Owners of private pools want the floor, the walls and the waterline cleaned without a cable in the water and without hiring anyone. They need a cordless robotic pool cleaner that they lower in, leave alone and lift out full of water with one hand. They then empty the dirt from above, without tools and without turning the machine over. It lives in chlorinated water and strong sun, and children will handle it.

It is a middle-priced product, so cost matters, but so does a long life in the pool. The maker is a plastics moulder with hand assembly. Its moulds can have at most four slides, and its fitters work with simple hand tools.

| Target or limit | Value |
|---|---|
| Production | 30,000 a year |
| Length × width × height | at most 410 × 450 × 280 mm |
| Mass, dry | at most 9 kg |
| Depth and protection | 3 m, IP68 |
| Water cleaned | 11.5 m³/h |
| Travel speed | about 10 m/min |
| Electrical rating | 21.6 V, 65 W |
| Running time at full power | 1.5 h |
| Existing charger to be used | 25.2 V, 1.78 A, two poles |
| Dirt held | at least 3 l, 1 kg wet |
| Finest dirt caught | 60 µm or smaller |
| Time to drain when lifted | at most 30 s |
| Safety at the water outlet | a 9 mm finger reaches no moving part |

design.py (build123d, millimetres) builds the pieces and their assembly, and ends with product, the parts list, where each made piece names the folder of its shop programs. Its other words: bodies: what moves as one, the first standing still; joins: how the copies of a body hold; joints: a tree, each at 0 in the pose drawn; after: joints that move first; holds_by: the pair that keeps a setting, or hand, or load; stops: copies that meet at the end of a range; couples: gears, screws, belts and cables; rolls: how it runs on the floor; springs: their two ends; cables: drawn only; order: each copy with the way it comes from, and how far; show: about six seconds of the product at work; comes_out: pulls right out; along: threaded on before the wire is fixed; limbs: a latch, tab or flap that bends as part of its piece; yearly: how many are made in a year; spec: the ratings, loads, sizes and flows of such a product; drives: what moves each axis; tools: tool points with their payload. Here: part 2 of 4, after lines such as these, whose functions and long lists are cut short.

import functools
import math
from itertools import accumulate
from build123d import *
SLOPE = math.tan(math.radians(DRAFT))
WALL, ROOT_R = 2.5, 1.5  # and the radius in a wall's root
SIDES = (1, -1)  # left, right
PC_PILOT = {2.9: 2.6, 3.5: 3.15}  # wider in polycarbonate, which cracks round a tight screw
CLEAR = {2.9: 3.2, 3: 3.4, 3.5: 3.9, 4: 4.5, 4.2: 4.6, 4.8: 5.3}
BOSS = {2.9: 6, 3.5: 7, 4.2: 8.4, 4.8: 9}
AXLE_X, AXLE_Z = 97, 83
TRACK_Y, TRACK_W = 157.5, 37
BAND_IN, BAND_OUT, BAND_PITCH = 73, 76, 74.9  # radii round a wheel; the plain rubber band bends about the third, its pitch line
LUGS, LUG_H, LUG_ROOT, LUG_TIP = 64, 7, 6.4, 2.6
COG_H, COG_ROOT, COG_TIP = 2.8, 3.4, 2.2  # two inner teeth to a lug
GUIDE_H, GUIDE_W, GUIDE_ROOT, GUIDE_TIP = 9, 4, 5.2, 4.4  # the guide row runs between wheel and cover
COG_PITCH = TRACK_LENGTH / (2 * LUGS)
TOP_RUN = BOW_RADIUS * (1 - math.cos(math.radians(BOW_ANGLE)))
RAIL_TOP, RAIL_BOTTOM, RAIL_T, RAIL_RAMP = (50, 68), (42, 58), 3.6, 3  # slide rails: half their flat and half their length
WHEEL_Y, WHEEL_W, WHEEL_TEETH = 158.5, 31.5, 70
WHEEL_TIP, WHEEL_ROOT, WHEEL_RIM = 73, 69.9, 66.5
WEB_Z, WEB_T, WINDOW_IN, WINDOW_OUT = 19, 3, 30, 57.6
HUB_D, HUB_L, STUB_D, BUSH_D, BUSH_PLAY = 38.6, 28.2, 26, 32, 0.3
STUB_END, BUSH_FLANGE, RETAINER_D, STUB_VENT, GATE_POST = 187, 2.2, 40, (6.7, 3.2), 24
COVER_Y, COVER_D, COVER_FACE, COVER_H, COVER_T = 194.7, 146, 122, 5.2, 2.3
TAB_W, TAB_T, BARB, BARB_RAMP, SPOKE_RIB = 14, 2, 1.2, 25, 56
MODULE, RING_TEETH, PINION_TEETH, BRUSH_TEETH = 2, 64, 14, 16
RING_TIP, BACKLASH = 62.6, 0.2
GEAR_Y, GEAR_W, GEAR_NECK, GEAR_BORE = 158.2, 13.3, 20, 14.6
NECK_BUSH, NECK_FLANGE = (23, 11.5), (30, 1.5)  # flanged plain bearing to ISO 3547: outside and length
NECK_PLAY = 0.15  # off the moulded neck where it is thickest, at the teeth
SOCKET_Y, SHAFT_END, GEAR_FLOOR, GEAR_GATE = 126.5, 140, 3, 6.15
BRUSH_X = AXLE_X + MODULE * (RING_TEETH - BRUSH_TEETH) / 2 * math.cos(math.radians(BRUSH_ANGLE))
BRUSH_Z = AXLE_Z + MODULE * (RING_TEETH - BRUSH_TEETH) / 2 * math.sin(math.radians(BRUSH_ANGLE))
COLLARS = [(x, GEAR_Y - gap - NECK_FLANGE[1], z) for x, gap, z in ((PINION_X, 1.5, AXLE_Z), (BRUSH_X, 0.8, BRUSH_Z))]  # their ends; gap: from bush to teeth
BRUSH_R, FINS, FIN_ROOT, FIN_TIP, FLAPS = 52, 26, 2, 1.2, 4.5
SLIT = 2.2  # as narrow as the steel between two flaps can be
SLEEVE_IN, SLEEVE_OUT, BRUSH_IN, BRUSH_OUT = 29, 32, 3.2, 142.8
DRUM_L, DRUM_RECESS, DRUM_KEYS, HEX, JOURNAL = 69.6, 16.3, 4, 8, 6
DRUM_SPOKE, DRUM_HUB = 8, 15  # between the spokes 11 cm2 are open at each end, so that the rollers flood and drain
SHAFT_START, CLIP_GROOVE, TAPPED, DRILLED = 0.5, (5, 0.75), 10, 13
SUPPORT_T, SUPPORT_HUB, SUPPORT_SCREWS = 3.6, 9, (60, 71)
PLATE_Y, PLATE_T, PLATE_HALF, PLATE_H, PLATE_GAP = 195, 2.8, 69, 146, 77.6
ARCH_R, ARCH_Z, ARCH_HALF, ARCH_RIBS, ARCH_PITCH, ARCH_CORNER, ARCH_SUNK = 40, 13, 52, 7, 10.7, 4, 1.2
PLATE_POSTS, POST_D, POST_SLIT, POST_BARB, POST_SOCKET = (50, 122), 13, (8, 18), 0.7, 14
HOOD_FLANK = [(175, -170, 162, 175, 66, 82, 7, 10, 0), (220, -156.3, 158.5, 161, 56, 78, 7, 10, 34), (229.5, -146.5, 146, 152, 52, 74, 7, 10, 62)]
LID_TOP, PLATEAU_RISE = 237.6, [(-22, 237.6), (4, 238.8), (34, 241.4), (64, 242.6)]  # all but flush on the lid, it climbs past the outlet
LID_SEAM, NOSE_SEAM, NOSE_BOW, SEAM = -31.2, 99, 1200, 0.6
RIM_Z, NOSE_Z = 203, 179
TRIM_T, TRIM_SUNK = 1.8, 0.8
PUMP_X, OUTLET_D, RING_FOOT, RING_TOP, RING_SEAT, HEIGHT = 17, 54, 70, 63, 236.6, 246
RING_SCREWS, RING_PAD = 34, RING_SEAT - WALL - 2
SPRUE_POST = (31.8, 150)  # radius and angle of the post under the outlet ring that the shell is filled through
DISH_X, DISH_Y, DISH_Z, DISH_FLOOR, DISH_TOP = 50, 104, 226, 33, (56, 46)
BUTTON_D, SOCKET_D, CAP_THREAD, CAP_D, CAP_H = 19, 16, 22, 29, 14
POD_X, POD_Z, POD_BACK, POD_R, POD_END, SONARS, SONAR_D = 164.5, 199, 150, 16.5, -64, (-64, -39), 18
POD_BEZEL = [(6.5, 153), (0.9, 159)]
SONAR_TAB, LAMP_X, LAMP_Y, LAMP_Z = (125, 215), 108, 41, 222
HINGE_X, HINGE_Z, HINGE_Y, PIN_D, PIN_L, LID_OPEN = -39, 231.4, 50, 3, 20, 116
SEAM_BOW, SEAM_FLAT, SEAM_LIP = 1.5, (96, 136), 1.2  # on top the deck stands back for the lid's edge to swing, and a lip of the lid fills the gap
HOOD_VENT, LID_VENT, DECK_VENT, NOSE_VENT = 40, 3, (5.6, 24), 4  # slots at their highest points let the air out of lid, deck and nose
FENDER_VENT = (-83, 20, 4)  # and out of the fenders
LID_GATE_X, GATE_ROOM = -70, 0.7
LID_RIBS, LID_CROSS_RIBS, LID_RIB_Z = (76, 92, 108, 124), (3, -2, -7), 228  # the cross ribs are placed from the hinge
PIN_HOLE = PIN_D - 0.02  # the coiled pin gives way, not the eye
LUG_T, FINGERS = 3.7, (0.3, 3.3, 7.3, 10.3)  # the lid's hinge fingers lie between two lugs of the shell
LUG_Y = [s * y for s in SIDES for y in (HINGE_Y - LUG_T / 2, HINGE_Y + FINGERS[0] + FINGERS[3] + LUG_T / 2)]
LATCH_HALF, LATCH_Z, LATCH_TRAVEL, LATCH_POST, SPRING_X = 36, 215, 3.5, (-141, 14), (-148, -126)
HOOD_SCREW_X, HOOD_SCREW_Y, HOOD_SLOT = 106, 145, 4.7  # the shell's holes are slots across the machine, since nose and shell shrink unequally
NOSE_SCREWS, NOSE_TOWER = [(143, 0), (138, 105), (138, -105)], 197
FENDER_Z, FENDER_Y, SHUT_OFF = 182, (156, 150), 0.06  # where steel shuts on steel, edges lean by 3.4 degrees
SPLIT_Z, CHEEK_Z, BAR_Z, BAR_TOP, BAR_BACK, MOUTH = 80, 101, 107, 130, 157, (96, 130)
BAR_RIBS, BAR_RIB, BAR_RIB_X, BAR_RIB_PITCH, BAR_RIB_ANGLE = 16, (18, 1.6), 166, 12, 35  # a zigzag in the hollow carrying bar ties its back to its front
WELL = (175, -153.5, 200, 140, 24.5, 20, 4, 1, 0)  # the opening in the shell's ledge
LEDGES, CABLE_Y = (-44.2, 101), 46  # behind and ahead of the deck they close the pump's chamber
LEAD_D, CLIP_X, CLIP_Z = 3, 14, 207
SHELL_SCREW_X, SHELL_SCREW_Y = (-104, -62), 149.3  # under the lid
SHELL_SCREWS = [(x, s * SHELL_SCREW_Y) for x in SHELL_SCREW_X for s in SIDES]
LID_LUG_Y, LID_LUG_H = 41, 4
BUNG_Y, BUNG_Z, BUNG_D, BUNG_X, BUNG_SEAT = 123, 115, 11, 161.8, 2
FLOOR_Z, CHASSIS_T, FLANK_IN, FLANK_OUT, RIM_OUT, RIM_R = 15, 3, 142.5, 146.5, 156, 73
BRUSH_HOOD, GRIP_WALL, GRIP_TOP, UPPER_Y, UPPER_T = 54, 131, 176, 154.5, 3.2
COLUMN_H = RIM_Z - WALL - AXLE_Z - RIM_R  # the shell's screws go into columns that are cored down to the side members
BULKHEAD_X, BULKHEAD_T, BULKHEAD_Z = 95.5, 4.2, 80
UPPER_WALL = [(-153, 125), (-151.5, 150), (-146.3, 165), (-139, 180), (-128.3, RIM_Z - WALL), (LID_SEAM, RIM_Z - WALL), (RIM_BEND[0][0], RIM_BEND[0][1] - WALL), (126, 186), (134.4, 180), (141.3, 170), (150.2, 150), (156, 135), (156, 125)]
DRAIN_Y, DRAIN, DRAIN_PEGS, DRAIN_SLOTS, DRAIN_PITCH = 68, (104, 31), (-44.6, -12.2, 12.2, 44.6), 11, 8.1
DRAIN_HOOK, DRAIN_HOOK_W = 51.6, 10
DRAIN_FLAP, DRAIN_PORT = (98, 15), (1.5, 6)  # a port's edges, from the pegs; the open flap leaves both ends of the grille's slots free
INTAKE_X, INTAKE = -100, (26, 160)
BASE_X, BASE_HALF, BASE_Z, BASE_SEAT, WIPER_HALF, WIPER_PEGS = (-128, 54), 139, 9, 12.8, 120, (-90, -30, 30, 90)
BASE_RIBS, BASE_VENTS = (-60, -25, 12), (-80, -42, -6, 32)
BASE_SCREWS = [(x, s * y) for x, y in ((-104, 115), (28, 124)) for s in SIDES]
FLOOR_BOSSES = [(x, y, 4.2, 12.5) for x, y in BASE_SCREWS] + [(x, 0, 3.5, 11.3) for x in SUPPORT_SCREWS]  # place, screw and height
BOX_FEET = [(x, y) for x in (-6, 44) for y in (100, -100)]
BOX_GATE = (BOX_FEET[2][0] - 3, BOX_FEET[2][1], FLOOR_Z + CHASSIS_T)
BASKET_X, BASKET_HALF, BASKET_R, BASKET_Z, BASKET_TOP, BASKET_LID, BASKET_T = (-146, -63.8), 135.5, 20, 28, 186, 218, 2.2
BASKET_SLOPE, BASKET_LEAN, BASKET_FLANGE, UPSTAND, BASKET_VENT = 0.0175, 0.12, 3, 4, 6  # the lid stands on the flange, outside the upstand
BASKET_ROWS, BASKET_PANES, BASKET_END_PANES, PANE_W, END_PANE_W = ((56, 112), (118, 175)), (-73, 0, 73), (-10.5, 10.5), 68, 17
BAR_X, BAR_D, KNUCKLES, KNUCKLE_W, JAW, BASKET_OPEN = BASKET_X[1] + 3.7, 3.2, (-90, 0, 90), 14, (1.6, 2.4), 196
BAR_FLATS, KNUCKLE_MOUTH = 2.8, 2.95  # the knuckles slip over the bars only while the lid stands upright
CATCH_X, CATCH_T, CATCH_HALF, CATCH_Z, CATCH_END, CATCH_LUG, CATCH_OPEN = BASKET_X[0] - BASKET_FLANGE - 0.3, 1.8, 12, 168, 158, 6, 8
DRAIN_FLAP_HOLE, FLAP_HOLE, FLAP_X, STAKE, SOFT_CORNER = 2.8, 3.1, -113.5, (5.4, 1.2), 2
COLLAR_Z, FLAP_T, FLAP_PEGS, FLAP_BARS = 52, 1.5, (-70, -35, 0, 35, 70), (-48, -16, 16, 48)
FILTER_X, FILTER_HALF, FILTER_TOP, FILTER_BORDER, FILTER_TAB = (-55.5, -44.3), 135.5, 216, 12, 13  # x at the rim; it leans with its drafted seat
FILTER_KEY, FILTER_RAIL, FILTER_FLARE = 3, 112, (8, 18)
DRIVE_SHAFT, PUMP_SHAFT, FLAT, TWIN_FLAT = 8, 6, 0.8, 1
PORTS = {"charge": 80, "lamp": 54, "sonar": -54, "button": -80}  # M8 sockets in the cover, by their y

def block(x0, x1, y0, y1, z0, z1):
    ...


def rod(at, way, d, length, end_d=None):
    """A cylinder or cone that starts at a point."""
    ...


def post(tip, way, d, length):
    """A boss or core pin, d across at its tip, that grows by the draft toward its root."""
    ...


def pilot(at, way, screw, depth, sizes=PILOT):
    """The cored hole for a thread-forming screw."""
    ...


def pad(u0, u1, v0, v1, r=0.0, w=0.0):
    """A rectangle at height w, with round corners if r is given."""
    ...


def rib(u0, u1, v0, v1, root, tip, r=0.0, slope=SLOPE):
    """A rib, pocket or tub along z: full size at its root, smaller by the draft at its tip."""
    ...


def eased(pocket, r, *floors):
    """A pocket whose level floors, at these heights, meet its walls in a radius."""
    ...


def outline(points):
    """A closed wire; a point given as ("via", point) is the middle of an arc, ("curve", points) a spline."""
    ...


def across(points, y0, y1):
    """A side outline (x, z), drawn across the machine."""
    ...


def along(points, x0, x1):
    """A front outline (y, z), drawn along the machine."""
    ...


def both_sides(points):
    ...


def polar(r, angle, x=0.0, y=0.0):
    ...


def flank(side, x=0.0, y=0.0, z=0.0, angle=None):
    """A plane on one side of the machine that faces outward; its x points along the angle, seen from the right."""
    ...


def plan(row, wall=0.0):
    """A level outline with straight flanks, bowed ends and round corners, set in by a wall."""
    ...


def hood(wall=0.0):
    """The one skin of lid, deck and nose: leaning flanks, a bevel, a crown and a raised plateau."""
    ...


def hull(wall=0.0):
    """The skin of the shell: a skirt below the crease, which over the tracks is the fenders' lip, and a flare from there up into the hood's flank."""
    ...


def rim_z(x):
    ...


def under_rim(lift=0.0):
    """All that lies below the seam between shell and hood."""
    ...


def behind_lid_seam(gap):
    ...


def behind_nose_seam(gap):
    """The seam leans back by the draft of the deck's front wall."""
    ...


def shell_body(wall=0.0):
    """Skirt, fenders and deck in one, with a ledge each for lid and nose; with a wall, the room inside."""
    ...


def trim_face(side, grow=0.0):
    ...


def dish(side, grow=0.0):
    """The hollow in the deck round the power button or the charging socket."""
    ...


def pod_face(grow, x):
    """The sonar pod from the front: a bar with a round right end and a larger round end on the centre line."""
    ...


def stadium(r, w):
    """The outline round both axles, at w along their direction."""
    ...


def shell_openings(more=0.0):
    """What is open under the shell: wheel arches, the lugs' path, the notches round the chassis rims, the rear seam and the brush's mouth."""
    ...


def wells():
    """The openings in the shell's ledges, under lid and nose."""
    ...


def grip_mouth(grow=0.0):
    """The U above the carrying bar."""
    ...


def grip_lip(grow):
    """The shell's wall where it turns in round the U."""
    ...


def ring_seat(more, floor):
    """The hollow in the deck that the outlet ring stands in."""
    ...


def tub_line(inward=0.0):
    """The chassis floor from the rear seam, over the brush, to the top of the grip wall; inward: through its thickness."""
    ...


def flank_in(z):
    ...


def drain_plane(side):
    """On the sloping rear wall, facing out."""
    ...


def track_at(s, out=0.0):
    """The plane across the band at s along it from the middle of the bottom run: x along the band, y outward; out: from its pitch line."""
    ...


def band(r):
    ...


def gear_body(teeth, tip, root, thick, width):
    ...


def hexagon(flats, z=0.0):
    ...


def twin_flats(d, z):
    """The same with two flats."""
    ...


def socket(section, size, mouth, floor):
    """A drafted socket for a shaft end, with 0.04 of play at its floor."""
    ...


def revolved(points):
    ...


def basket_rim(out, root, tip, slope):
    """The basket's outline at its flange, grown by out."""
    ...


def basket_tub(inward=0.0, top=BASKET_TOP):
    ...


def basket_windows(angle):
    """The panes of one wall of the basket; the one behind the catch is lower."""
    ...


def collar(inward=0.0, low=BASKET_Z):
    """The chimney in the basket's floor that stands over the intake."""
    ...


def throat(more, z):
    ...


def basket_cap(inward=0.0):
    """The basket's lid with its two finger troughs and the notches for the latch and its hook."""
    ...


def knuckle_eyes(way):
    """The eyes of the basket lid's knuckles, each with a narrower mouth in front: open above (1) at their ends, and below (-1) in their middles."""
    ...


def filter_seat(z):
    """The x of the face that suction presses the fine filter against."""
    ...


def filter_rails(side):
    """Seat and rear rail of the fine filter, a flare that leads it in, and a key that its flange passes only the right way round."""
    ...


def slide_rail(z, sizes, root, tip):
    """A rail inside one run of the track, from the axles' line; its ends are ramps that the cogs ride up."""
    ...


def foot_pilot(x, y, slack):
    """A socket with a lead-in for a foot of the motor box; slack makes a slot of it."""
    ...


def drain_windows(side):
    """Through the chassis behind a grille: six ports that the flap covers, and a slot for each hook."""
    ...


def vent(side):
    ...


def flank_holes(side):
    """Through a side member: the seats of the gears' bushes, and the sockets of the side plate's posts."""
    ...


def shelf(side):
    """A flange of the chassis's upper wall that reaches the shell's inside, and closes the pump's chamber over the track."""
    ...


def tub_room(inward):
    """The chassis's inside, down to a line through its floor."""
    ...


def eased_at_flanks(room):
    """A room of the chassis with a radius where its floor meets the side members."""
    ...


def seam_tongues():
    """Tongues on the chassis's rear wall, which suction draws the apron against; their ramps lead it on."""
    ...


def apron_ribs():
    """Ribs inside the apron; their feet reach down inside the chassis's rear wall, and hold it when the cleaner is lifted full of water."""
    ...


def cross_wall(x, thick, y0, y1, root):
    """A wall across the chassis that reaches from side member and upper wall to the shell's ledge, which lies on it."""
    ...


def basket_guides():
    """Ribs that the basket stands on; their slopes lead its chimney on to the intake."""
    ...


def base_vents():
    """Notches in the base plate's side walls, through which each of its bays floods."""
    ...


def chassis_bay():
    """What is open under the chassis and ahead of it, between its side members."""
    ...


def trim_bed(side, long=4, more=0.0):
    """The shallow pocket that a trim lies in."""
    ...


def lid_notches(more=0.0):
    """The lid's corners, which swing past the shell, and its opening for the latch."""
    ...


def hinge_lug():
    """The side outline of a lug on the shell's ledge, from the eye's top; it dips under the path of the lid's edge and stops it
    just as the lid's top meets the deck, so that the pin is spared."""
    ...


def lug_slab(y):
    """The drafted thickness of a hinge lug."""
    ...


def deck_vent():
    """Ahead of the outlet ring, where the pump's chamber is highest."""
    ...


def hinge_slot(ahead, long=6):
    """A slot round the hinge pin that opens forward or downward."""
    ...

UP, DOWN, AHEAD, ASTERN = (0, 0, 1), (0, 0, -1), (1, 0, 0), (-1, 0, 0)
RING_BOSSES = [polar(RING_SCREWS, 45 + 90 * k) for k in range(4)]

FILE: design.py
def make_shell():
    """The blue body in one moulding: fenders, rear apron, carrying bar, ledges for lid and nose, and between them the deck,
    with the outlet's seat, two dishes, the trims' beds, the hinge lugs and two clips for the nose's leads."""
    half, inside, ahead = BUNG_Y - 5.5, UPPER_Y - UPPER_T + 0.5, BULKHEAD_X + 0.9
    ribs = [grip_lip(WALL), *rib(BAR_BACK, 190, -half, half, 170, BAR_Z - 1).cut(rib(BAR_BACK + 3, 200, WALL - half, half - WALL, BAR_Z - 1, 171)).solids()]
    brace = rib(-BAR_RIB[0] / 2, BAR_RIB[0] / 2, -BAR_RIB[1] / 2, BAR_RIB[1] / 2, BAR_TOP, BAR_Z - 1)
    ribs += [Pos(BAR_RIB_X, (k - (BAR_RIBS - 1) / 2) * BAR_RIB_PITCH) * Rot(Z=SIDES[k % 2] * BAR_RIB_ANGLE) * brace for k in range(BAR_RIBS)]
    ribs += [rib(BUNG_X - (166 - BUNG_Z) * SLOPE, 190, s * BUNG_Y - 7.6, s * BUNG_Y + 7.6, 170, BUNG_Z - 7) for s in SIDES]
    ribs += [ring_seat(2.4, RING_SEAT - WALL), *(dish(s, WALL) for s in SIDES), *apron_ribs()]
    ribs += [post((PUMP_X + x, y, RING_PAD), UP, BOSS[2.9] + 0.4, 3) for x, y in RING_BOSSES]
    for y in (PORTS["lamp"], PORTS["sonar"]):  # each slot pinches its lead
        ribs.append(rib(CLIP_X - 1.1, CLIP_X + 1.1, y - 6, y + 6, 244, CLIP_Z - 5) - rib(CLIP_X - 3, CLIP_X + 3, y - LEAD_D / 2 + 0.05, y + LEAD_D / 2 - 0.05, CLIP_Z - 5, CLIP_Z + 2))
    with BuildPart() as p:
        add(shell_body())
        add(rib(-171.5, -166.5, -14.5, 14.5, SPLIT_Z, SPLIT_Z + 5.5, 0, 0.3))  # tab over the rear seam
        add(shell_body(WALL).cut(*ribs), mode=Mode.SUBTRACT)
        add([rod((HOOD_SCREW_X, s * HOOD_SCREW_Y, rim_z(HOOD_SCREW_X) - 3.6), UP, 8, 4.4) for s in SIDES] + [across(hinge_lug(), -80, 80) & lug_slab(y) for y in LUG_Y])
        add(wells(), mode=Mode.SUBTRACT)
        laps = [rib(x0, x1, s * y, s * inside, RIM_Z, 185) for s in SIDES for x0, x1, y in ((LEDGES[0] + 4, LID_SEAM, inside - 2), (ahead - 7, ahead, inside - 2), (ahead - 2, ahead, 115))]
        add([(lap & under_rim(-1)) - under_rim(-WALL - 4) for lap in laps])  # they lap the pump chamber's walls and locate the shell
        add([grip_mouth(), *shell_openings()], mode=Mode.SUBTRACT)
        (seam, _), knee = tub_line(CHASSIS_T + 0.3)[:2]
        add([part & across([knee, (seam - 0.3, SPLIT_Z + 1), (knee[0], SPLIT_Z + 1)], -200, 200) for part in apron_ribs()])  # their feet
        lugs = [rib(-170, WELL[1], s * LID_LUG_Y - 1.2, s * LID_LUG_Y + 1.2, RIM_Z - 1, RIM_Z + LID_LUG_H) for s in SIDES]
        add([lug & hood(WALL + 0.25) for lug in lugs])  # the lid shuts over them, and so keeps the ledge on the latch's hook
        add([ring_seat(0.3, RING_SEAT), deck_vent(), *(dish(s) for s in SIDES), *(trim_bed(s) for s in SIDES)], mode=Mode.SUBTRACT)
        add(post((*polar(*SPRUE_POST, PUMP_X), PLATEAU_RISE[-1][1]), DOWN, 3.8, 7))
        add(along([(y, z) for y, z in both_sides([(LATCH_HALF - 5, 191), (LATCH_HALF, 196), (LATCH_HALF + 1, 210)])], -170, -150) - hull(1.0), mode=Mode.SUBTRACT)  # finger recess
        add([along([(s * 88, 210), (s * 96, 189.5), (s * 130, 192), (s * 150, 198), (s * 154, 210)], -170, -115) - hull(0.8) for s in SIDES], mode=Mode.SUBTRACT)  # scallops under the lid's corners
        holes = [across([(WELL[1] - 1.8, RIM_Z + 1), (WELL[1] + 0.3, RIM_Z - 2.5), (WELL[1] + 0.3, RIM_Z + 1)], -13, 13)]  # lead-in for the latch
        holes.append(block(LID_GATE_X - 6, LID_GATE_X + 6, 162.5, 170, RIM_Z - GATE_ROOM, RIM_Z + 1))  # room for the scar of the lid's gate
        holes += [rib(BULKHEAD_X - 3, LEDGES[1] + 1, s * CABLE_Y - 1.7, s * CABLE_Y + 1.7, 188, rim_z(BULKHEAD_X) + 1) for s in SIDES]  # for the nose's leads
        holes += [rod((PUMP_X, 0, 228), UP, OUTLET_D + 0.4, 20), rod((DISH_X, -DISH_Y, 220), UP, BUTTON_D + 0.3, 15), rod((DISH_X, DISH_Y, 220), UP, SOCKET_D + 0.3, 15)]
        holes += [rod((PUMP_X + x, y, 228), UP, CLEAR[2.9], 20) for x, y in RING_BOSSES] + [rod((x, y, RIM_Z), DOWN, CLEAR[4.8], WALL) for x, y in SHELL_SCREWS]
        r, end = CLEAR[3.5] / 2, (HOOD_SLOT - CLEAR[3.5]) / 2
        slot = Face(outline([(r, -end), (r, end), ("via", (0, end + r)), (-r, end), (-r, -end), ("via", (0, -end - r))]))
        holes += [Solid.extrude(Pos(HOOD_SCREW_X, s * HOOD_SCREW_Y, 185) * slot, (0, 0, 20)) for s in SIDES]
        holes += [rod((HINGE_X, s * (HINGE_Y - 5), HINGE_Z), (0, s, 0), PIN_HOLE, PIN_L + 1) for s in SIDES]
        holes += [rod((x, s * BUNG_Y, BUNG_Z), AHEAD, d, 20) for s in SIDES for x, d in ((BUNG_X - 1, CLEAR[3.5]), (BUNG_X + BUNG_SEAT, BUNG_D))]
        add(holes, mode=Mode.SUBTRACT)
    return p.part


def hood_part(ribs):
    """The wall of lid or nose, with ribs and bosses that hang from it, just above the shell's ledge."""
    return (hood() - hood(WALL).cut(*ribs)) - under_rim(SEAM / 2)


def make_lid():
    """Filter lid. Each hinge is three fingers whose slots cross, so that they close round the pin."""
    x, y = LATCH_POST
    ribs = [post((x, s * y, LATCH_Z - WALL - 0.2), UP, BOSS[3.5], 25) for s in SIDES]
    ribs += [rib(-150, -120, s * 21.5, s * 23.5, 240, LATCH_Z + 0.2) for s in SIDES]
    ribs += [rib(SPRING_X[1] - 0.2, SPRING_X[1] + WALL, -3.2, 3.2, 240, LATCH_Z + 0.2), rib(SPRING_X[0] + 5, SPRING_X[1] + 1, -1.1, 1.1, 240, LATCH_Z + 6.5)]
    ribs += [rib(HINGE_X - 3.7, HINGE_X + 3.7, s * (HINGE_Y + FINGERS[0] - 0.1), s * (HINGE_Y + FINGERS[3] + 0.1), 240, HINGE_Z - 3.6) for s in SIDES]
    ribs += [rib(-118, -85, s * 55, s * 57, 242, BASKET_LID + 0.5) for s in SIDES]  # hold the basket down
    ribs.append(rib(FILTER_X[1] - 8, FILTER_X[1] + 2, -1, 1, 242, FILTER_TOP + FILTER_TAB + 0.5))  # holds the fine filter down
    for s in SIDES:  # they stiffen the edge that the open lid leans on
        ribs += [rib(HINGE_X + x - 1, HINGE_X + x + 1, s * (LID_RIBS[0] - 8), s * (LID_RIBS[-1] + 12), 240, LID_RIB_Z) for x in LID_CROSS_RIBS]
        ribs += [rib(HINGE_X - 30, HINGE_X + LID_CROSS_RIBS[0], s * y - 0.8, s * y + 0.8, 240, LID_RIB_Z) for y in LID_RIBS]
    edge, under = LID_SEAM - SEAM / 2, LID_TOP - WALL
    lip = [(edge - 1, under - 2), (edge + SEAM_LIP, under - 2), (edge + SEAM_LIP, under + 0.5), (edge, LID_TOP - 0.5), (edge - 1, LID_TOP - 0.5)]
    with BuildPart() as p:
        add(hood_part(ribs) & behind_lid_seam(-SEAM / 2).fuse(*(across(lip, s * HOOD_VENT / 2, s * (SEAM_FLAT[0] - 4)) for s in SIDES)))
        add([*lid_notches(), block(LID_SEAM - LID_VENT, 0, -HOOD_VENT / 2, HOOD_VENT / 2, HINGE_Z, HEIGHT)], mode=Mode.SUBTRACT)
        add([pilot((x, s * y, LATCH_Z - WALL - 0.2), UP, 3.5, 15) for s in SIDES], mode=Mode.SUBTRACT)
        for ahead, a, b in ((False, 0, FINGERS[1]), (True, *FINGERS[1:3]), (False, FINGERS[2], FINGERS[3] + 1)):
            add([across(hinge_slot(ahead), s * (HINGE_Y + a), s * (HINGE_Y + b)) for s in SIDES], mode=Mode.SUBTRACT)
    return p.part


def make_nose():
    """Tinted front of the hood; the indicator shines through its top."""
    bosses = [(HOOD_SCREW_X, s * HOOD_SCREW_Y, rim_z(HOOD_SCREW_X) + 0.8, 3.5, 27) for s in SIDES] + [(x, y, NOSE_TOWER, 3.5, 26 if y else 29.5) for x, y in NOSE_SCREWS]
    bosses += [(SONAR_TAB[0], y, SONAR_TAB[1], 2.9, 14) for y in SONARS] + [(LAMP_X, s * LAMP_Y, LAMP_Z, 2.9, 9.5) for s in SIDES]
    with BuildPart() as p:
        add(hood_part([post((x, y, z), UP, BOSS[d], 245 - z) for x, y, z, d, _ in bosses]) - behind_nose_seam(SEAM / 2))
        add(Solid.make_loft([pod_face(grow, x).outer_wire() for grow, x in POD_BEZEL], True) - hood(WALL / 2))  # it rises round the pod where the nose curves away
        extrude(pod_face(0.15, POD_BACK - 2), amount=20, dir=AHEAD, mode=Mode.SUBTRACT)
        add(block(NOSE_SEAM - 2, NOSE_SEAM + NOSE_VENT, -HOOD_VENT / 2, HOOD_VENT / 2, LAMP_Z, HEIGHT), mode=Mode.SUBTRACT)
        add([pilot((x, y, z), UP, d, deep, PC_PILOT) for x, y, z, d, deep in bosses], mode=Mode.SUBTRACT)
    return p.part


def make_nose_floor():
    """Closes the nose from below, over the grip; its screws sit in three wells."""
    top = NOSE_Z + 0.3
    with BuildPart() as p:
        extrude(Face(plan((top, *HOOD_FLANK[0][1:]), 0.8)) & pad(GRIP_WALL - 5, 170, -MOUTH[1] + 3, MOUTH[1] - 3, w=top), amount=WALL, dir=DOWN)
        add([rod((x, y, top - 4.5), UP, 12, NOSE_TOWER - top + 4.5, 11.4) for x, y in NOSE_SCREWS])
        add([post((x, y, NOSE_TOWER - WALL), DOWN, 7.4, 25) for x, y in NOSE_SCREWS] + [rod((x, y, top), UP, CLEAR[3.5], 25) for x, y in NOSE_SCREWS], mode=Mode.SUBTRACT)
        add(block(HOOD_FLANK[0][2] - 5, 170, -5, 5, top - GATE_ROOM, top), mode=Mode.SUBTRACT)  # room for the scar of the nose's gate
    return p.part


def make_sonar_pod():
    with BuildPart() as p:
        loft([pod_face(0, POD_BACK), pod_face(-0.2, POD_X - 1.5), pod_face(-1.4, POD_X)], ruled=True)
        loft([pod_face(-2, POD_BACK), pod_face(-2.4, POD_X - 2.2)], ruled=True, mode=Mode.SUBTRACT)
        add([rod((POD_BACK, y, POD_Z), AHEAD, SONAR_D + 0.1, 20) for y in SONARS], mode=Mode.SUBTRACT)
    return p.part


def make_right_trim():
    """Black self-adhesive blade in the deck's flank; its stripes are printed."""
    with BuildPart() as p:
        extrude(trim_face(-1), amount=TRIM_T, dir=UP, taper=12)
    return p.part


def make_left_trim():
    with BuildPart() as p:
        add(make_right_trim())
        mirror(about=Plane.YZ, mode=Mode.REPLACE)
    return p.part


def make_outlet_grille():
    """Black ring round the jet, with a spoked grille."""
    square = lambda size, r, z: pad(-size / 2, size / 2, -size / 2, size / 2, r, z)
    high = HEIGHT - RING_SEAT
    with BuildPart() as p:
        loft([square(RING_FOOT, 24, 0), square(RING_FOOT - 0.1, 24, 0.7), square(RING_TOP, 22, high)], ruled=True)
        groove = Solid.make_loft([square(RING_FOOT - 4.6, 22, 0).outer_wire(), square(RING_TOP - 1.8, 20.5, high - 2).outer_wire()], True)
        add(groove.cut(rod((0, 0, 0), UP, OUTLET_D + 4.2, high, OUTLET_D + 4.6), *(post((x, y, 0), UP, BOSS[2.9], high) for x, y in RING_BOSSES)), mode=Mode.SUBTRACT)
        add(rod((0, 0, 0), UP, OUTLET_D, high, OUTLET_D + 0.4), mode=Mode.SUBTRACT)
        with BuildSketch():
            Circle(17)
            Circle(15, mode=Mode.SUBTRACT)
            Circle(6.5)
            with PolarLocations(OUTLET_D / 4 + 1.5, 6):
                Rectangle(OUTLET_D / 2 - 1, 2)
        extrude(amount=3)
        add([pilot((x, y, 0), UP, 2.9, high - 1.4) for x, y in RING_BOSSES], mode=Mode.SUBTRACT)
    return p.part


def make_track():
    """Endless rubber track: lugs outside, cogs inside, and a deep guide row on its outer edge."""
    inner, outer = BAND_IN - BAND_PITCH, BAND_OUT - BAND_PITCH
    tooth = lambda root, tip, h: Face(Wire.make_polygon([(-root / 2, 0.5), (-root / 2, 0), (-tip / 2, -h), (tip / 2, -h), (root / 2, 0), (root / 2, 0.5)]))
    cog = Solid.extrude(tooth(COG_ROOT, COG_TIP, COG_H), (0, 0, TRACK_W - GUIDE_W))
    guide = Pos(0, 0, TRACK_W - GUIDE_W) * Solid.extrude(tooth(GUIDE_ROOT, GUIDE_TIP, GUIDE_H), (0, 0, GUIDE_W))
    lug = Solid.make_loft([Wire.make_polygon([(-w / 2, y, end), (w / 2, y, end), (w / 2, y, TRACK_W - end), (-w / 2, y, TRACK_W - end)]) for w, y, end in ((LUG_ROOT + 0.3, -0.5, 0.3), (LUG_TIP, LUG_H, 1.8))], True)
    with BuildPart() as p:
        extrude(Face(band(BAND_OUT), [band(BAND_IN)]), amount=TRACK_W, dir=UP)
        add([track_at(2 * k * COG_PITCH, outer) * lug for k in range(LUGS)] + [track_at(k * COG_PITCH, inner) * t for k in range(2 * LUGS) for t in (cog, guide)], clean=False)
    return p.part


def make_wheel_cover():
    """Bevelled disc. A spigot in four arcs stands on the wheel's web, centred by the spokes' ribs, and four tabs hook under it."""
    web, x = WHEEL_Y + WEB_Z - COVER_Y, WINDOW_OUT - 0.2
    with BuildPart() as p:
        with BuildSketch(Plane.XZ):
            Polygon((0, COVER_H - COVER_T), (COVER_FACE / 2 - 0.4, COVER_H - COVER_T), (COVER_D / 2 - 4, 0), (COVER_D / 2, 0), (COVER_D / 2 - 0.1, 1), (COVER_FACE / 2, COVER_H), (0, COVER_H), align=None)
        revolve(axis=Axis.Z)
        crest, foot, r = web + 0.05 - (BARB + 0.2) * math.tan(math.radians(BARB_RAMP)), web + WEB_T, SPOKE_RIB + 0.45
        tab = across([(x + BARB + 0.35, 3.5), (x + BARB + 0.25, -1), (x, -1), (x, web + 0.05), (WINDOW_OUT + BARB, crest), (WINDOW_OUT + BARB, web - 1.1), (x - 0.6, web - 3.9), (x - TAB_T + 0.3, web - 3.9), (x - TAB_T, 3.5)], -TAB_W / 2, TAB_W / 2)
        spigot = revolved([(r - 0.2, 3.5), (r, foot + 0.5), (r + 0.5, foot), (r + 1.4, foot), (r + 1.6, 3.5)]) & rib(40, 70, -18, 18, 3.5, foot).rotate(Axis.Z, 45)
        with PolarLocations(0, 4):
            add([tab, spigot])
    return p.part


def make_side_plate():
    """Waisted plate between the wheels, with a ribbed arch. Its two split posts plug sockets of the chassis, and their barbs have ramps, so that it pulls off for a track change."""
    foot = ARCH_Z - AXLE_Z
    with BuildPart() as p:
        with BuildSketch():
            Rectangle(2 * PLATE_HALF, PLATE_H)
            with Locations((-AXLE_X, 0), (AXLE_X, 0)):
                Circle(PLATE_GAP, mode=Mode.SUBTRACT)
        extrude(amount=PLATE_T)
        with BuildSketch(Plane.XY.offset(PLATE_T)):
            with Locations((0, foot)):
                Circle(ARCH_R)
                Rectangle(200, 100, align=(Align.CENTER, Align.MAX), mode=Mode.SUBTRACT)
                RectangleRounded(2 * ARCH_HALF, 27, ARCH_CORNER, align=(Align.CENTER, Align.MIN))
            with Locations((-AXLE_X, 0), (AXLE_X, 0)):
                Circle(PLATE_GAP + 2.2, mode=Mode.SUBTRACT)
            for k in range(-(ARCH_RIBS // 2), ARCH_RIBS // 2 + 1):
                with Locations((k * ARCH_PITCH, foot + 1.2)):
                    Rectangle(3.9, min(math.sqrt(ARCH_R**2 - (abs(k) * ARCH_PITCH + 2) ** 2) - 2.4, 38), align=(Align.CENTER, Align.MIN), mode=Mode.SUBTRACT)
        extrude(amount=-ARCH_SUNK, mode=Mode.SUBTRACT)
        with BuildSketch():  # behind the arch, and clear of the track's guide row, a pad makes up the wall
            add(pad(-PLATE_HALF, PLATE_HALF, GUIDE_H - BAND_IN + 2, foot + ARCH_R + 6))
            with Locations((-AXLE_X, 0), (AXLE_X, 0)):
                Circle(PLATE_GAP + 0.6, mode=Mode.SUBTRACT)
        extrude(amount=-ARCH_SUNK)
        for z in PLATE_POSTS:
            r, catch, (wide, long) = POST_D / 2, flank_in(z) - PLATE_Y, POST_SLIT
            tip, crest = catch - 3.6, r + 0.1 + POST_BARB
            tube = revolved([(r - 1.4, tip), (r - 0.5, tip), (r, catch - 1.6), (r, catch), (r - catch * SLOPE, -2), (crest + 0.1, -1.5), (crest + 0.9, 0), (r - 1.4 + tip * SLOPE, 0)])
            barbs = revolved([(r - 1, tip), (r - 0.5, tip), (crest, catch - 1.2), (crest, catch - 0.8), (r - 0.1, catch + 0.1), (r - 1, catch + 0.1)]) & block(-20, 20, -3, 3, tip, 0)
            stops = [rib(-1.1, 1.1, s * (r - 0.6), s * (r + 2.4), 0, FLANK_OUT + POST_SOCKET - PLATE_Y) for s in SIDES]
            with Locations((0, z - AXLE_Z)):
                add([tube - rib(-wide / 2, wide / 2, -20, 20, tip, tip + long), *barbs.solids(), *stops])
    return p.part


def make_brush_sleeve():
    """Soft sleeve with radial fins, slit into staggered flaps."""
    length = BRUSH_OUT - BRUSH_IN - 2 * WALL
    pitch = length / FLAPS
    fin = Face(Wire.make_polygon([(SLEEVE_OUT - 0.5, -FIN_ROOT / 2), (BRUSH_R, -FIN_TIP / 2), (BRUSH_R, FIN_TIP / 2), (SLEEVE_OUT - 0.5, FIN_ROOT / 2)]))
    flaps = []
    for k in range(FINS):
        cuts = [(n + 1 - k % 2 / 2) * pitch for n in range(int(FLAPS))]
        for a, b in zip([0, *(c + SLIT / 2 for c in cuts)], [*(c - SLIT / 2 for c in cuts), length]):
            flaps.append(Location((0, 0, a), k * 360 / FINS) * Solid.extrude(fin, (0, 0, b - a)))
    with BuildPart() as p:
        with BuildSketch():
            Circle(SLEEVE_OUT)
            Circle(SLEEVE_IN, mode=Mode.SUBTRACT)
            with PolarLocations(SLEEVE_IN, DRUM_KEYS):
                Rectangle(3, 3.2, mode=Mode.SUBTRACT)
        extrude(amount=length)
        add(flaps, clean=False)
    return p.part

def make_chassis():
    """Tub between two dished side members, with stub axles, gear collars, filter rails, the bulkhead and the grip wall."""
    with BuildPart() as p:
        extrude(flank(1, z=AXLE_Z) * Face(stadium(RIM_R, 0)), amount=FLANK_OUT, both=True)
        add(across([*tub_line(), (GRIP_WALL - 8, GRIP_TOP), (GRIP_WALL - 8, 120)], -FLANK_OUT, FLANK_OUT) & rib(-200, 200, -FLANK_OUT, FLANK_OUT, 0, GRIP_TOP))
        add(eased_at_flanks(tub_room(CHASSIS_T)), mode=Mode.SUBTRACT)
        add([cross_wall(BULKHEAD_X, BULKHEAD_T, -200, 200, BULKHEAD_Z), rib(BULKHEAD_X + 2, GRIP_WALL - 0.5, -1.7, 1.7, BULKHEAD_Z, GRIP_TOP)])
        add(eased_at_flanks(chassis_bay()), mode=Mode.SUBTRACT)
        ribs, holes = [], []
        for s in SIDES:
            wall, deep = flank(s, 0, FLANK_OUT, AXLE_Z), RIM_OUT - FLANK_OUT
            ring = lambda r, way: Solid.make_loft([stadium(r, 0), stadium(r + way * deep * SLOPE, deep)], True)
            outside = [ring(RIM_R, -1) - ring(RIM_R - CHASSIS_T, 1) - rib(-48, 48, -RIM_R - 2, 5 - RIM_R, deep + 1, -1)]
            upper = across(UPPER_WALL, 0, s * UPPER_Y) & along([(s * (UPPER_Y - UPPER_T), 120), (s * 160, 120), (s * 160, 210), (s * (UPPER_Y - UPPER_T + 90 * SLOPE), 210)], -200, 200)
            ribs.append(upper - wall * ring(RIM_R - 1.5, 0))
            under_cogs = BAND_IN - COG_H - 0.4
            outside += [slide_rail(under_cogs + TOP_RUN, RAIL_TOP, deep - 2, STUB_END - FLANK_OUT), slide_rail(-under_cogs, RAIL_BOTTOM, 0, STUB_END - FLANK_OUT)]
            outside += [rib(a * 47, a * 50.5, 1 - RIM_R, 2 * CHASSIS_T - RIM_R, 0, deep - 0.5) for a in SIDES]
            for x in (-AXLE_X, AXLE_X):
                axle, long = flank(s, x, FLANK_OUT, AXLE_Z, 0), STUB_END - FLANK_OUT
                ribs.append(axle * (post((0, 0, long), DOWN, STUB_D, long) - rod((0, 0, 0), UP, STUB_D - 5.6, long, STUB_D - 4.6)))
                ribs.append(axle * post((0, 0, long), DOWN, BOSS[4.8], long))
                ribs += [flank(s, x, FLANK_OUT, AXLE_Z, a) * rib(STUB_D / 2 - 1, RIM_R - 1.5, -1.1, 1.1, 0, deep) for a in (15, 90, 140, 220, 270)]
                holes.append(axle * pilot((0, 0, long), DOWN, 4.8, long - 1))
            ribs += [post((x, s * y, z), (0, -s, 0), NECK_BUSH[0] + 6, y - FLANK_OUT) for x, y, z in COLLARS]
            outside += [post((0, z - AXLE_Z, POST_SOCKET), DOWN, POST_D + 5, POST_SOCKET) for z in PLATE_POSTS]
            ribs += [shelf(s), *(post((x, s * SHELL_SCREW_Y, RIM_Z - WALL), DOWN, BOSS[4.8], COLUMN_H + 1.5) for x in SHELL_SCREW_X)]
            holes += [*flank_holes(s), vent(s), *drain_windows(s)]
            ribs += [wall * part for part in outside]
            ribs += filter_rails(s)
            holes.append(rod((BULKHEAD_X + 7, s * 70, BRUSH_Z + 35), UP, 4, 25))  # drains the floats' pocket
            ribs.append(post((BUNG_X, s * BUNG_Y, BUNG_Z), ASTERN, BOSS[3.5], BUNG_X - GRIP_WALL + 1))
            holes.append(pilot((BUNG_X, s * BUNG_Y, BUNG_Z), ASTERN, 3.5, BUNG_X - GRIP_WALL))
        add(ribs + basket_guides() + seam_tongues() + [foot_pilot(*BOX_FEET[2], 0), foot_pilot(*BOX_FEET[3], 0.6)])
        add(rib(filter_seat(FLOOR_Z + 2) + 0.05, filter_seat(FLOOR_Z + 2) + 2.6, -FILTER_HALF, FILTER_HALF, FLOOR_Z + 2, FLOOR_Z + 10))  # sill of the filter's seat
        add(drain_plane(0) * rib(-5, 5, 10, 25, -1, 2, 3.5, 0.4))  # lug between the drains
        add([post((x, y, FLOOR_Z + deep), DOWN, BOSS[d], deep - 1) for x, y, d, deep in FLOOR_BOSSES])
        holes += [pilot((x, y, FLOOR_Z), UP, d, deep) for x, y, d, deep in FLOOR_BOSSES] + [rod((x, y, FLOOR_Z), UP, CLEAR[4.2] + 0.4, CHASSIS_T) for x, y in BOX_FEET]
        (x, long, deep), top = FENDER_VENT, RIM_Z - WALL
        holes += [Solid.extrude(throat(3, FLOOR_Z), (0, 0, CHASSIS_T)), rib(x - long / 2, x + long / 2, -200, 200, top, top - deep, 0, SHUT_OFF)]
        holes += [pilot((x, y, RIM_Z - WALL), DOWN, 4.8, COLUMN_H - 1) for x, y in SHELL_SCREWS]
        holes.append(rod(BOX_GATE, DOWN, 2.6, GATE_ROOM))  # room for the scar of the motor box's gate
        add(holes, mode=Mode.SUBTRACT)
        add(rod((0, 0, AXLE_Z - RIM_R), UP, 5, FLOOR_Z - AXLE_Z + RIM_R + 1, 5.2))  # locates the base plate
    return p.part


def wheel(ring):
    """Spoked wheel with teeth for the track; the driven one has a ring gear inside its rim."""
    def teeth(z):
        less, step = z * SLOPE, 360 / WHEEL_TEETH
        corners = [(WHEEL_ROOT, -1.75), (WHEEL_TIP, -1.25), (WHEEL_TIP, 1.25), (WHEEL_ROOT, 1.75)]
        return Face(Wire.make_polygon([(*polar(r - less, k * step + math.degrees((w - math.copysign(less, w)) / r)), z) for k in range(WHEEL_TEETH) for r, w in corners]))

    web = WEB_Z + WEB_T
    with BuildPart() as p:
        loft([teeth(0), teeth(WHEEL_W)], ruled=True)
        dished = rod((0, 0, web), UP, 2 * WHEEL_RIM - 0.2, WHEEL_W - web, 2 * WHEEL_RIM + 0.1)
        add(dished if ring else eased(dished, ROOT_R, web), mode=Mode.SUBTRACT)
        add(gear_body(RING_TEETH, WHEEL_RIM + 0.1, RING_TIP + 0.1, math.pi * MODULE / 2 + BACKLASH, WEB_Z) if ring else eased(post((0, 0, WEB_Z), DOWN, 2 * WHEEL_RIM, WEB_Z), ROOT_R, WEB_Z), mode=Mode.SUBTRACT)
        if ring:  # the web is thinned over the ring's teeth
            add(revolved([(RING_TIP - 2, web), (RING_TIP - 1, web - 1.4), (WHEEL_RIM - 0.2, web - 1.4), (WHEEL_RIM - 0.1, web)]), mode=Mode.SUBTRACT)
        add([post((0, 0, 0), UP, HUB_D, WEB_Z), post((0, 0, HUB_L), DOWN, HUB_D, HUB_L - web)])
        with BuildSketch(Plane.XY.offset(WEB_Z)):
            with PolarLocations(0, 4):
                add(Face(outline([(WINDOW_OUT, -18), (WINDOW_OUT, 18), (WINDOW_IN + 18, 18), ("via", (WINDOW_IN, 0)), (WINDOW_IN + 18, -18)])))
        extrude(amount=WEB_T, dir=UP, mode=Mode.SUBTRACT)
        with PolarLocations(0, 4, start_angle=45):
            add([rib(HUB_D / 2 - 2, SPOKE_RIB, y - 1, y + 1, web, web + 4) for y in (-4.5, 4.5)])
        add([part.rotate(Axis.Z, 45) for part in (post((GATE_POST, 0, 0), UP, 3.8, WEB_Z), rib(HUB_D / 2 - 1, GATE_POST, -1.2, 1.2, WEB_Z, 1))])  # gated here, clear of the bush
        add(post((0, 0, HUB_L), DOWN, BUSH_D + BUSH_PLAY, HUB_L), mode=Mode.SUBTRACT)
    return p.part


def make_drive_wheel():
    return wheel(True)


def make_idler_wheel():
    return wheel(False)


def make_wheel_bush():
    """Flanged plain bush, clamped on a stub axle."""
    long = STUB_END - RIM_OUT
    with BuildPart() as p:
        with BuildSketch(Plane.XZ):
            bore = STUB_D / 2 + 0.15
            Polygon((bore + long * SLOPE, 0), (RETAINER_D / 2, 0), (RETAINER_D / 2, BUSH_FLANGE), (BUSH_D / 2 + (long - BUSH_FLANGE) * SLOPE, BUSH_FLANGE), (BUSH_D / 2, long - 0.6), (BUSH_D / 2 - 0.6, long), (bore, long), align=None)
        revolve(axis=Axis.Z)
    return p.part


def make_retainer():
    """Cap that keeps a wheel on its bush, centred in the stub axle."""
    with BuildPart() as p:
        with BuildSketch(Plane.XZ):
            hole, spigot = CLEAR[4.8] / 2, STUB_D / 2 - 2.5
            Polygon((hole, 0), (spigot - 2, 0), (spigot - 1.8, -2.5), (spigot - 0.5, -2.5), (spigot, -2), (spigot, 0), (RETAINER_D / 2, 0), (RETAINER_D / 2 - 0.3, WALL), (hole, WALL), align=None)
        revolve(axis=Axis.Z)
        with PolarLocations(STUB_VENT[0], 4):  # they flood the hollow axle
            Hole(STUB_VENT[1] / 2)
    return p.part


def spur_gear(teeth, section, size):
    """Gear on a hollow neck that runs in a bush in the chassis, just behind the teeth; its socket is screwed to a shaft's end."""
    pitch, floor = MODULE * teeth / 2, SHAFT_END - GEAR_Y
    with BuildPart() as p:
        add(gear_body(teeth, pitch + MODULE, pitch - 1.25 * MODULE + 0.2, math.pi * MODULE / 2 - BACKLASH, GEAR_W))
        add([post((0, 0, floor), UP, GEAR_NECK - NECK_PLAY + 2 * floor * SLOPE, -floor), post((0, 0, SOCKET_Y - GEAR_Y), UP, 14.4, SHAFT_END - SOCKET_Y)])
        add([rod((0, 0, floor + GEAR_FLOOR), UP, GEAR_BORE - 0.7, WALL - floor - GEAR_FLOOR, GEAR_BORE), socket(section, size, SOCKET_Y - GEAR_Y, floor), rod((0, 0, floor), UP, CLEAR[4], GEAR_FLOOR)], mode=Mode.SUBTRACT)
        add([rod((0, 0, WALL), UP, 2 * pitch - 10.8, GEAR_W - WALL, 2 * pitch - 10.2), rod((0, 0, SOCKET_Y - GEAR_Y), UP, 10.2, 1.2, 6)], mode=Mode.SUBTRACT)
    return p.part


def make_pinion():
    return spur_gear(PINION_TEETH, twin_flats, DRIVE_SHAFT)


def make_brush_gear():
    return spur_gear(BRUSH_TEETH, hexagon, HEX)


def make_brush_drum():
    """Half of a brush core: a keyed tube on four ribbed spokes and a hexagon hub. The tube ends short of the spokes' outer face,
    so that air and water pass round its end."""
    floor = DRUM_RECESS + WALL
    with BuildPart() as p:
        with BuildSketch(Plane.XZ):
            less = DRUM_L * SLOPE
            Polygon((12.2, 0), (SLEEVE_OUT + 1, 0), (SLEEVE_OUT + 1, WALL), (SLEEVE_IN + 0.75, WALL), (SLEEVE_IN + 0.75 - less, DRUM_L), (SLEEVE_IN - 2.3 + less, DRUM_L), (SLEEVE_IN - 2.5, WALL),
                    (14.7, WALL), (14.4, floor), (7.2, floor), (7, floor + 6), (0, floor + 6), (0, DRUM_RECESS), (12, DRUM_RECESS), align=None)
        revolve(axis=Axis.Z)
        with BuildSketch():
            Circle(SLEEVE_OUT + 2)
            Circle(DRUM_HUB, mode=Mode.SUBTRACT)
            with PolarLocations(SLEEVE_IN - 5, DRUM_KEYS):
                Rectangle(SLEEVE_IN, DRUM_SPOKE, mode=Mode.SUBTRACT)
        extrude(amount=WALL, mode=Mode.SUBTRACT)
        with PolarLocations(0, DRUM_KEYS):
            add([rib(SLEEVE_IN - 1, SLEEVE_IN + 1.9, -1.55, 1.55, WALL, DRUM_L - 15), rib(DRUM_HUB - 1.5, SLEEVE_IN - 1.5, -0.9, 0.9, WALL, floor - 4)])
        add(socket(hexagon, HEX + 0.06, floor + 6, DRUM_RECESS), mode=Mode.SUBTRACT)
        with PolarLocations(GEAR_GATE, 6, start_angle=90):  # room for the scar of the gear's gate, whichever flat it lies on
            add(rod((0, 0, DRUM_RECESS), UP, 2.4, GATE_ROOM), mode=Mode.SUBTRACT)
    return p.part


def make_brush_shaft():
    """Hexagon bar with a journal and a clip groove at its inner end and an M4 hole in its outer end."""
    shoulder, r, (groove, wide) = BRUSH_IN + DRUM_RECESS, JOURNAL / 2, CLIP_GROOVE
    with BuildPart() as p:
        extrude(hexagon(HEX, SHAFT_START), amount=SHAFT_END - SHAFT_START, dir=UP)
        with BuildSketch(Plane.XZ):
            Polygon((r - 0.5, SHAFT_START), (HEX, SHAFT_START), (HEX, shoulder), (groove / 2, shoulder), (groove / 2, shoulder - wide), (r, shoulder - wide), (r, SHAFT_START + 0.5), align=None)
            Polygon(*[(x, SHAFT_END - deep) for x, deep in ((0, 0), (2, 0), (2, TAPPED), (1.65, TAPPED), (1.65, DRILLED), (0, DRILLED + 1))], align=None)
            Polygon((HEX / 2, SHAFT_END), (HEX / 2 + 1, SHAFT_END - 1), (HEX / 2 + 1, SHAFT_END), align=None)
        revolve(axis=Axis.Z, mode=Mode.SUBTRACT)
    return p.part


def make_brush_support():
    """Thin bearing plate between the brush halves, screwed under the chassis and propped against its hood."""
    at, wall, low = lambda r, a: polar(r, a, BRUSH_X, BRUSH_Z), tub_line()[4][0] + 0.3, FLOOR_Z - CHASSIS_T
    shape = [(wall - 3, low), (wall + 18, low), at(36, -80), ("via", at(36, 0)), at(36, 75), at(BRUSH_HOOD - 0.1, 98), ("via", at(BRUSH_HOOD - 0.1, 105)), at(BRUSH_HOOD - 0.1, 112), at(36, 140), (wall, 44), (wall - 0.6, FLOOR_Z), (wall - 3, FLOOR_Z)]
    with BuildPart() as p:
        add(across(shape, -SUPPORT_T / 2, SUPPORT_T / 2))
        extrude(pad(SUPPORT_SCREWS[0] - 5, wall + 4, -5, 5, 0, low), amount=CHASSIS_T, dir=UP)
        add([post((BRUSH_X, s * SUPPORT_HUB, BRUSH_Z), (0, -s, 0), 12, SUPPORT_HUB) for s in SIDES])
        add([post((BRUSH_X, 0, BRUSH_Z), (0, s, 0), JOURNAL + 0.25, SUPPORT_HUB) for s in SIDES] + [rod((x, 0, low), UP, CLEAR[3.5], CHASSIS_T) for x in SUPPORT_SCREWS], mode=Mode.SUBTRACT)
    return p.part


def make_base_plate():
    """Skid under the chassis with the flared intake; its rear edge clamps the wiper."""
    (x0, x1), top, screws = BASE_X, BASE_Z + WALL, BASE_SCREWS
    with BuildPart() as p:
        add(rib(x0, x1, -BASE_HALF, BASE_HALF, FLOOR_Z, BASE_Z, 8, 0.25))
        add(eased(rib(x0 - 5, x1 - 2.5, -BASE_HALF + 2.5, BASE_HALF - 2.5, FLOOR_Z, top, 6, 0.25), ROOT_R, top), mode=Mode.SUBTRACT)
        add([rib(x, x + 1.6, -WIPER_HALF, WIPER_HALF, top, FLOOR_Z - 1.6) for x in (x0 + 1, x0 + 7)] + [post((x0 + 4.8, y, FLOOR_Z), DOWN, 3, FLOOR_Z - top) for y in WIPER_PEGS])
        add([rib(x, x + 1.6, -BASE_HALF + 2, BASE_HALF - 2, top, FLOOR_Z) for x in BASE_RIBS])
        add(base_vents(), mode=Mode.SUBTRACT)
        loft([throat(7.5, top), throat(2.8, FLOOR_Z - 0.5), throat(2.35, BASKET_Z + 8), throat(1.2, BASKET_Z + 10)], ruled=True)
        add([rod((x, y, top), UP, 13.4, FLOOR_Z - top, 13) for x, y in screws])
        loft([throat(7, BASE_Z), throat(0.3, FLOOR_Z - 1), throat(0, BASKET_Z + 10)], ruled=True, mode=Mode.SUBTRACT)
        add([post((x, y, BASE_SEAT), DOWN, 9, 5) for x, y in screws] + [rod((x, y, BASE_SEAT), UP, CLEAR[4.2], 5) for x, y in screws] + [rod((0, 0, BASE_Z), UP, 5.3, WALL)], mode=Mode.SUBTRACT)
        add([rod((x, y, BASE_Z), UP, 10, WALL) for x, y in BOX_FEET], mode=Mode.SUBTRACT)  # over the motor box's screws
    return p.part


def make_wiper():
    """Rubber skirt of six flaps behind the intake, stretched over the base plate's pegs."""
    x = BASE_X[0]
    with BuildPart() as p:
        add(across([(x + 9, FLOOR_Z), (x - 2.5, FLOOR_Z), (x - 2.1, 1), (x - 0.7, 1), (x - 0.3, FLOOR_Z - 2), (x + 9, FLOOR_Z - 2)], -WIPER_HALF, WIPER_HALF))
        add([block(x - 3, x, k * WIPER_HALF / 3 - 0.75, k * WIPER_HALF / 3 + 0.75, 0, BASE_Z + 1) for k in range(-2, 3)], mode=Mode.SUBTRACT)
        add([rod((x + 4.8, y, FLOOR_Z), DOWN, 2.8, 2) for y in WIPER_PEGS], mode=Mode.SUBTRACT)
    return p.part


def make_drain_grille():
    """Slotted cover over a drain; it hooks into the chassis, and its pegs pin the flap along its middle."""
    (w, h), high = DRAIN, 5.5
    with BuildPart() as p:
        add(rib(-w / 2, w / 2, -h / 2, h / 2, 0, high, 2, 0.1))
        add(rib(1.8 - w / 2, w / 2 - 1.8, 1.8 - h / 2, h / 2 - 1.8, 0, high - 1.8, 0, 0.1), mode=Mode.SUBTRACT)
        with BuildSketch(Plane.XY.offset(high)):
            with GridLocations(DRAIN_PITCH, 0, DRAIN_SLOTS, 1):
                RectangleRounded(5.6, 23, 1.2)
        extrude(amount=-1.8, mode=Mode.SUBTRACT)
        add([post((u, 0, 0.85), UP, 4.2, high - 0.85) for u in DRAIN_PEGS] + [post((u, 0, 0), UP, 3, 1) for u in DRAIN_PEGS])
        u, catch, half = DRAIN_HOOK, -CHASSIS_T - 0.15, DRAIN_HOOK_W / 2
        hook = [(u, high - 1.8), (u, catch), (u + 0.7, catch), (u + 0.7, catch - 0.6), (u - 0.4, catch - 2.4), (u - 1.15, catch - 2.4), (u - 1.3, high - 1.8)]
        add([block(s * (u - 3), s * w, -half - 1, half + 1, 0, high - 1.8) for s in SIDES], mode=Mode.SUBTRACT)
        add([across([(s * x, z) for x, z in hook], -half, half) for s in SIDES])
    return p.part


def make_drain_flap():
    """Stretched over the grille's pegs. Suction holds it shut; it lets the water out when the cleaner is lifted."""
    with BuildPart() as p:
        with BuildSketch():
            RectangleRounded(*DRAIN_FLAP, 1)
            with Locations(*[(u, 0) for u in DRAIN_PEGS]):
                Circle(DRAIN_FLAP_HOLE / 2, mode=Mode.SUBTRACT)
        extrude(amount=1)
    return p.part


def make_intake_flap():
    """Non-return flap on the basket's chimney."""
    with BuildPart() as p:
        with BuildSketch():
            with Locations((INTAKE_X - FLAP_X, 0)):
                RectangleRounded(INTAKE[0] + 10, INTAKE[1] + 9, 5)
            with Locations(*[(0, y) for y in FLAP_PEGS]):
                Circle(FLAP_HOLE / 2, mode=Mode.SUBTRACT)
        extrude(amount=FLAP_T)
    return p.part


def make_basket(staked=True):
    """Debris basket: a frame of panes for the mesh, a flanged rim with three hinge bars in front and a lug for the catch behind,
    and a chimney over the intake, with bars that carry the flap and pegs that are staked over it."""
    head, high = STAKE if staked else (3, STAKE[1] * (STAKE[0] / 3) ** 2)
    under, rear, nose, half = BASKET_TOP - BASKET_T, BASKET_X[0] + 1, CATCH_X - CATCH_T - 0.2, KNUCKLE_W / 2 + 0.3
    cheek = [(BASKET_X[1] - 1, BASKET_TOP), (BASKET_X[1] - 1, under - 5), (BAR_X + 0.4, under), (BAR_X + 0.8, BASKET_TOP)]
    with BuildPart() as p:
        add([basket_rim(BASKET_FLANGE, BASKET_TOP, under + 1, SLOPE), basket_rim(BASKET_FLANGE - SLOPE * (BASKET_T - 1), under + 1, under, 1)])
        add([block(BASKET_X[1] - 1, BAR_X + 5, y - half, y + half, under - 1, BASKET_TOP + 1) for y in KNUCKLES], mode=Mode.SUBTRACT)
        add([basket_tub(), basket_rim(0, BASKET_TOP, BASKET_TOP + UPSTAND, BASKET_LEAN)])
        add([rod((BAR_X, y - half - BASKET_T, BASKET_TOP), (0, 1, 0), BAR_D, 2 * (half + BASKET_T)) & block(BAR_X - BAR_FLATS / 2, BAR_X + BAR_FLATS / 2, -200, 200, 0, 300) for y in KNUCKLES])
        add([across(cheek, y + s * half, y + s * (half + BASKET_T)) for y in KNUCKLES for s in SIDES])
        shelf = CATCH_Z + 0.2
        add(block(nose, rear, -CATCH_LUG, CATCH_LUG, shelf, shelf + BASKET_T))
        add([across([(nose, shelf + BASKET_T), (rear, shelf + BASKET_T), (rear, shelf + 13)], s * (CATCH_LUG - 1.8), s * CATCH_LUG) for s in SIDES])
        add(basket_tub(BASKET_T, BASKET_TOP + UPSTAND) - collar(), mode=Mode.SUBTRACT)
        add(collar(BASKET_T), mode=Mode.SUBTRACT)
        loft([throat(4.2, BASKET_Z), throat(2.9, BASKET_Z + 1.3)], ruled=True, mode=Mode.SUBTRACT)
        with BuildSketch(Plane.XY.offset(COLLAR_Z)):
            add(pad(FLAP_X + 4.5, INTAKE_X + 14.5, -INTAKE[1] / 2, INTAKE[1] / 2, 5))
            with Locations(*[(INTAKE_X, y) for y in FLAP_BARS]):
                Rectangle(2 * INTAKE[0], BASKET_T, mode=Mode.SUBTRACT)
        extrude(amount=BASKET_T, dir=DOWN, mode=Mode.SUBTRACT)
        add([rod((FLAP_X, y, COLLAR_Z + z), UP, d, long) for y in FLAP_PEGS for z, d, long in ((0, 3, FLAP_T), (FLAP_T, head, high))])
        add([window for angle in (0, 90, 180, 270) for window in basket_windows(angle)], mode=Mode.SUBTRACT)
    return p.part


def make_basket_lid():
    """Hinged in front, and held behind by a loop that a thumb pulls off the basket's lug. Its skirt holds the basket's walls in,
    and the ridge between its troughs is the handle."""
    mid, r, top, back = sum(BASKET_X) / 2, BAR_D / 2 + 0.1 + JAW[0], BASKET_TOP + UPSTAND + BASKET_T + 0.1, CATCH_X - CATCH_T
    at = lambda x, z: (BAR_X + x, BASKET_TOP + z)
    knuckle = [at(1.2, -r), at(JAW[1], 0.8 - r), at(JAW[1], r - 0.8), at(1.2, r), at(-1, r + 0.4), at(-r - 0.4, r + 4), at(-r, 0), ("via", at(*polar(r, 225))), at(0, -r)]
    loop = [(BASKET_X[0] - 1, top), (back, BASKET_TOP + 2), (back, CATCH_END + 4), (back - 1.4, CATCH_END + 1.5), (back - 1.4, CATCH_END), (back + 0.4, CATCH_END), (CATCH_X - 0.1, CATCH_END + 4),
            (CATCH_X + 0.15, BASKET_TOP), (BASKET_X[0] - 1, BASKET_TOP)]
    slots = [(mid + a * 18, b * y) for a in SIDES for b in SIDES for y in (82, 106)]
    with BuildPart() as p:
        add(basket_cap())
        add(basket_cap(BASKET_T), mode=Mode.SUBTRACT)
        add([across(knuckle, y - KNUCKLE_W / 2, y + KNUCKLE_W / 2) for y in KNUCKLES] + [across(loop, -CATCH_HALF, CATCH_HALF)])
        add([*knuckle_eyes(1), *knuckle_eyes(-1), block(back - 1, CATCH_X + 1, -CATCH_LUG - 0.5, CATCH_LUG + 0.5, CATCH_Z, CATCH_Z + 12)], mode=Mode.SUBTRACT)
        with BuildSketch(Plane.XY.offset(BASKET_LID)):
            with Locations(*slots):
                SlotOverall(30, 12)
        extrude(amount=-0.8, mode=Mode.SUBTRACT)
        add([rod((x + math.copysign(10, x - mid), y, BASKET_LID - 0.8), UP, 3.4, 2.6, 2.6) for x, y in slots])
        add([rod((x - math.copysign(10, x - mid), y, BASKET_LID), DOWN, BASKET_VENT, BASKET_T) for x, y in slots], mode=Mode.SUBTRACT)  # they let its air out
    return p.part


def mesh(width):
    with BuildPart() as p:
        with BuildSketch():
            RectangleRounded(width, BASKET_ROWS[1][1] - BASKET_ROWS[0][0] + 6, SOFT_CORNER)
        extrude(amount=0.3)
    return p.part


def make_long_mesh():
    """Woven polypropylene mesh of 180 microns, welded inside the basket; it is drawn as a closed sheet."""
    return mesh(2 * BASKET_PANES[-1] + PANE_W + 6)


def make_end_mesh():
    return mesh(2 * BASKET_END_PANES[-1] + END_PANE_W + 4)


def make_filter_frame():
    """Frame of the fine filter, with a pull tab, a chamfered foot and a flange in front that keys it; z is its thickness, from the front."""
    deep, low, b = FILTER_X[1] - FILTER_X[0], FLOOR_Z + CHASSIS_T, FILTER_BORDER
    ring = lambda inset, root, tip: rib(inset - FILTER_HALF, FILTER_HALF - inset, low + inset, FILTER_TOP - inset, root, tip, 2)
    with BuildPart() as p:
        add(ring(0, 0, deep))
        add([eased(ring(2, deep, 2) - ring(b - 2, 2, deep), 1, 2), eased(ring(b, deep, 2), 1, 2)], mode=Mode.SUBTRACT)
        add(along([(low - 1, deep - 3), (low + 7, deep + 0.5), (low - 1, deep + 0.5)], -200, 200), mode=Mode.SUBTRACT)
        with BuildSketch():
            add(pad(-FILTER_HALF - FILTER_KEY, FILTER_HALF + FILTER_KEY, low, FILTER_TOP, 4))
            add([pad(-12, 12, FILTER_TOP - 4, FILTER_TOP + FILTER_TAB, 3), *(pad(s * 62, s * 78, FILTER_TOP - 4, FILTER_TOP + 1.5, 1) for s in SIDES)])
        extrude(amount=2)
        with BuildSketch():
            with Locations((0, (low + FILTER_TOP) / 2)), GridLocations((FILTER_HALF - b) / 2 - 0.5, 0, 4, 1):
                Rectangle((FILTER_HALF - b) / 2 - 4, FILTER_TOP - low - 2 * b - 5)
        extrude(amount=2, mode=Mode.SUBTRACT)
    return p.part
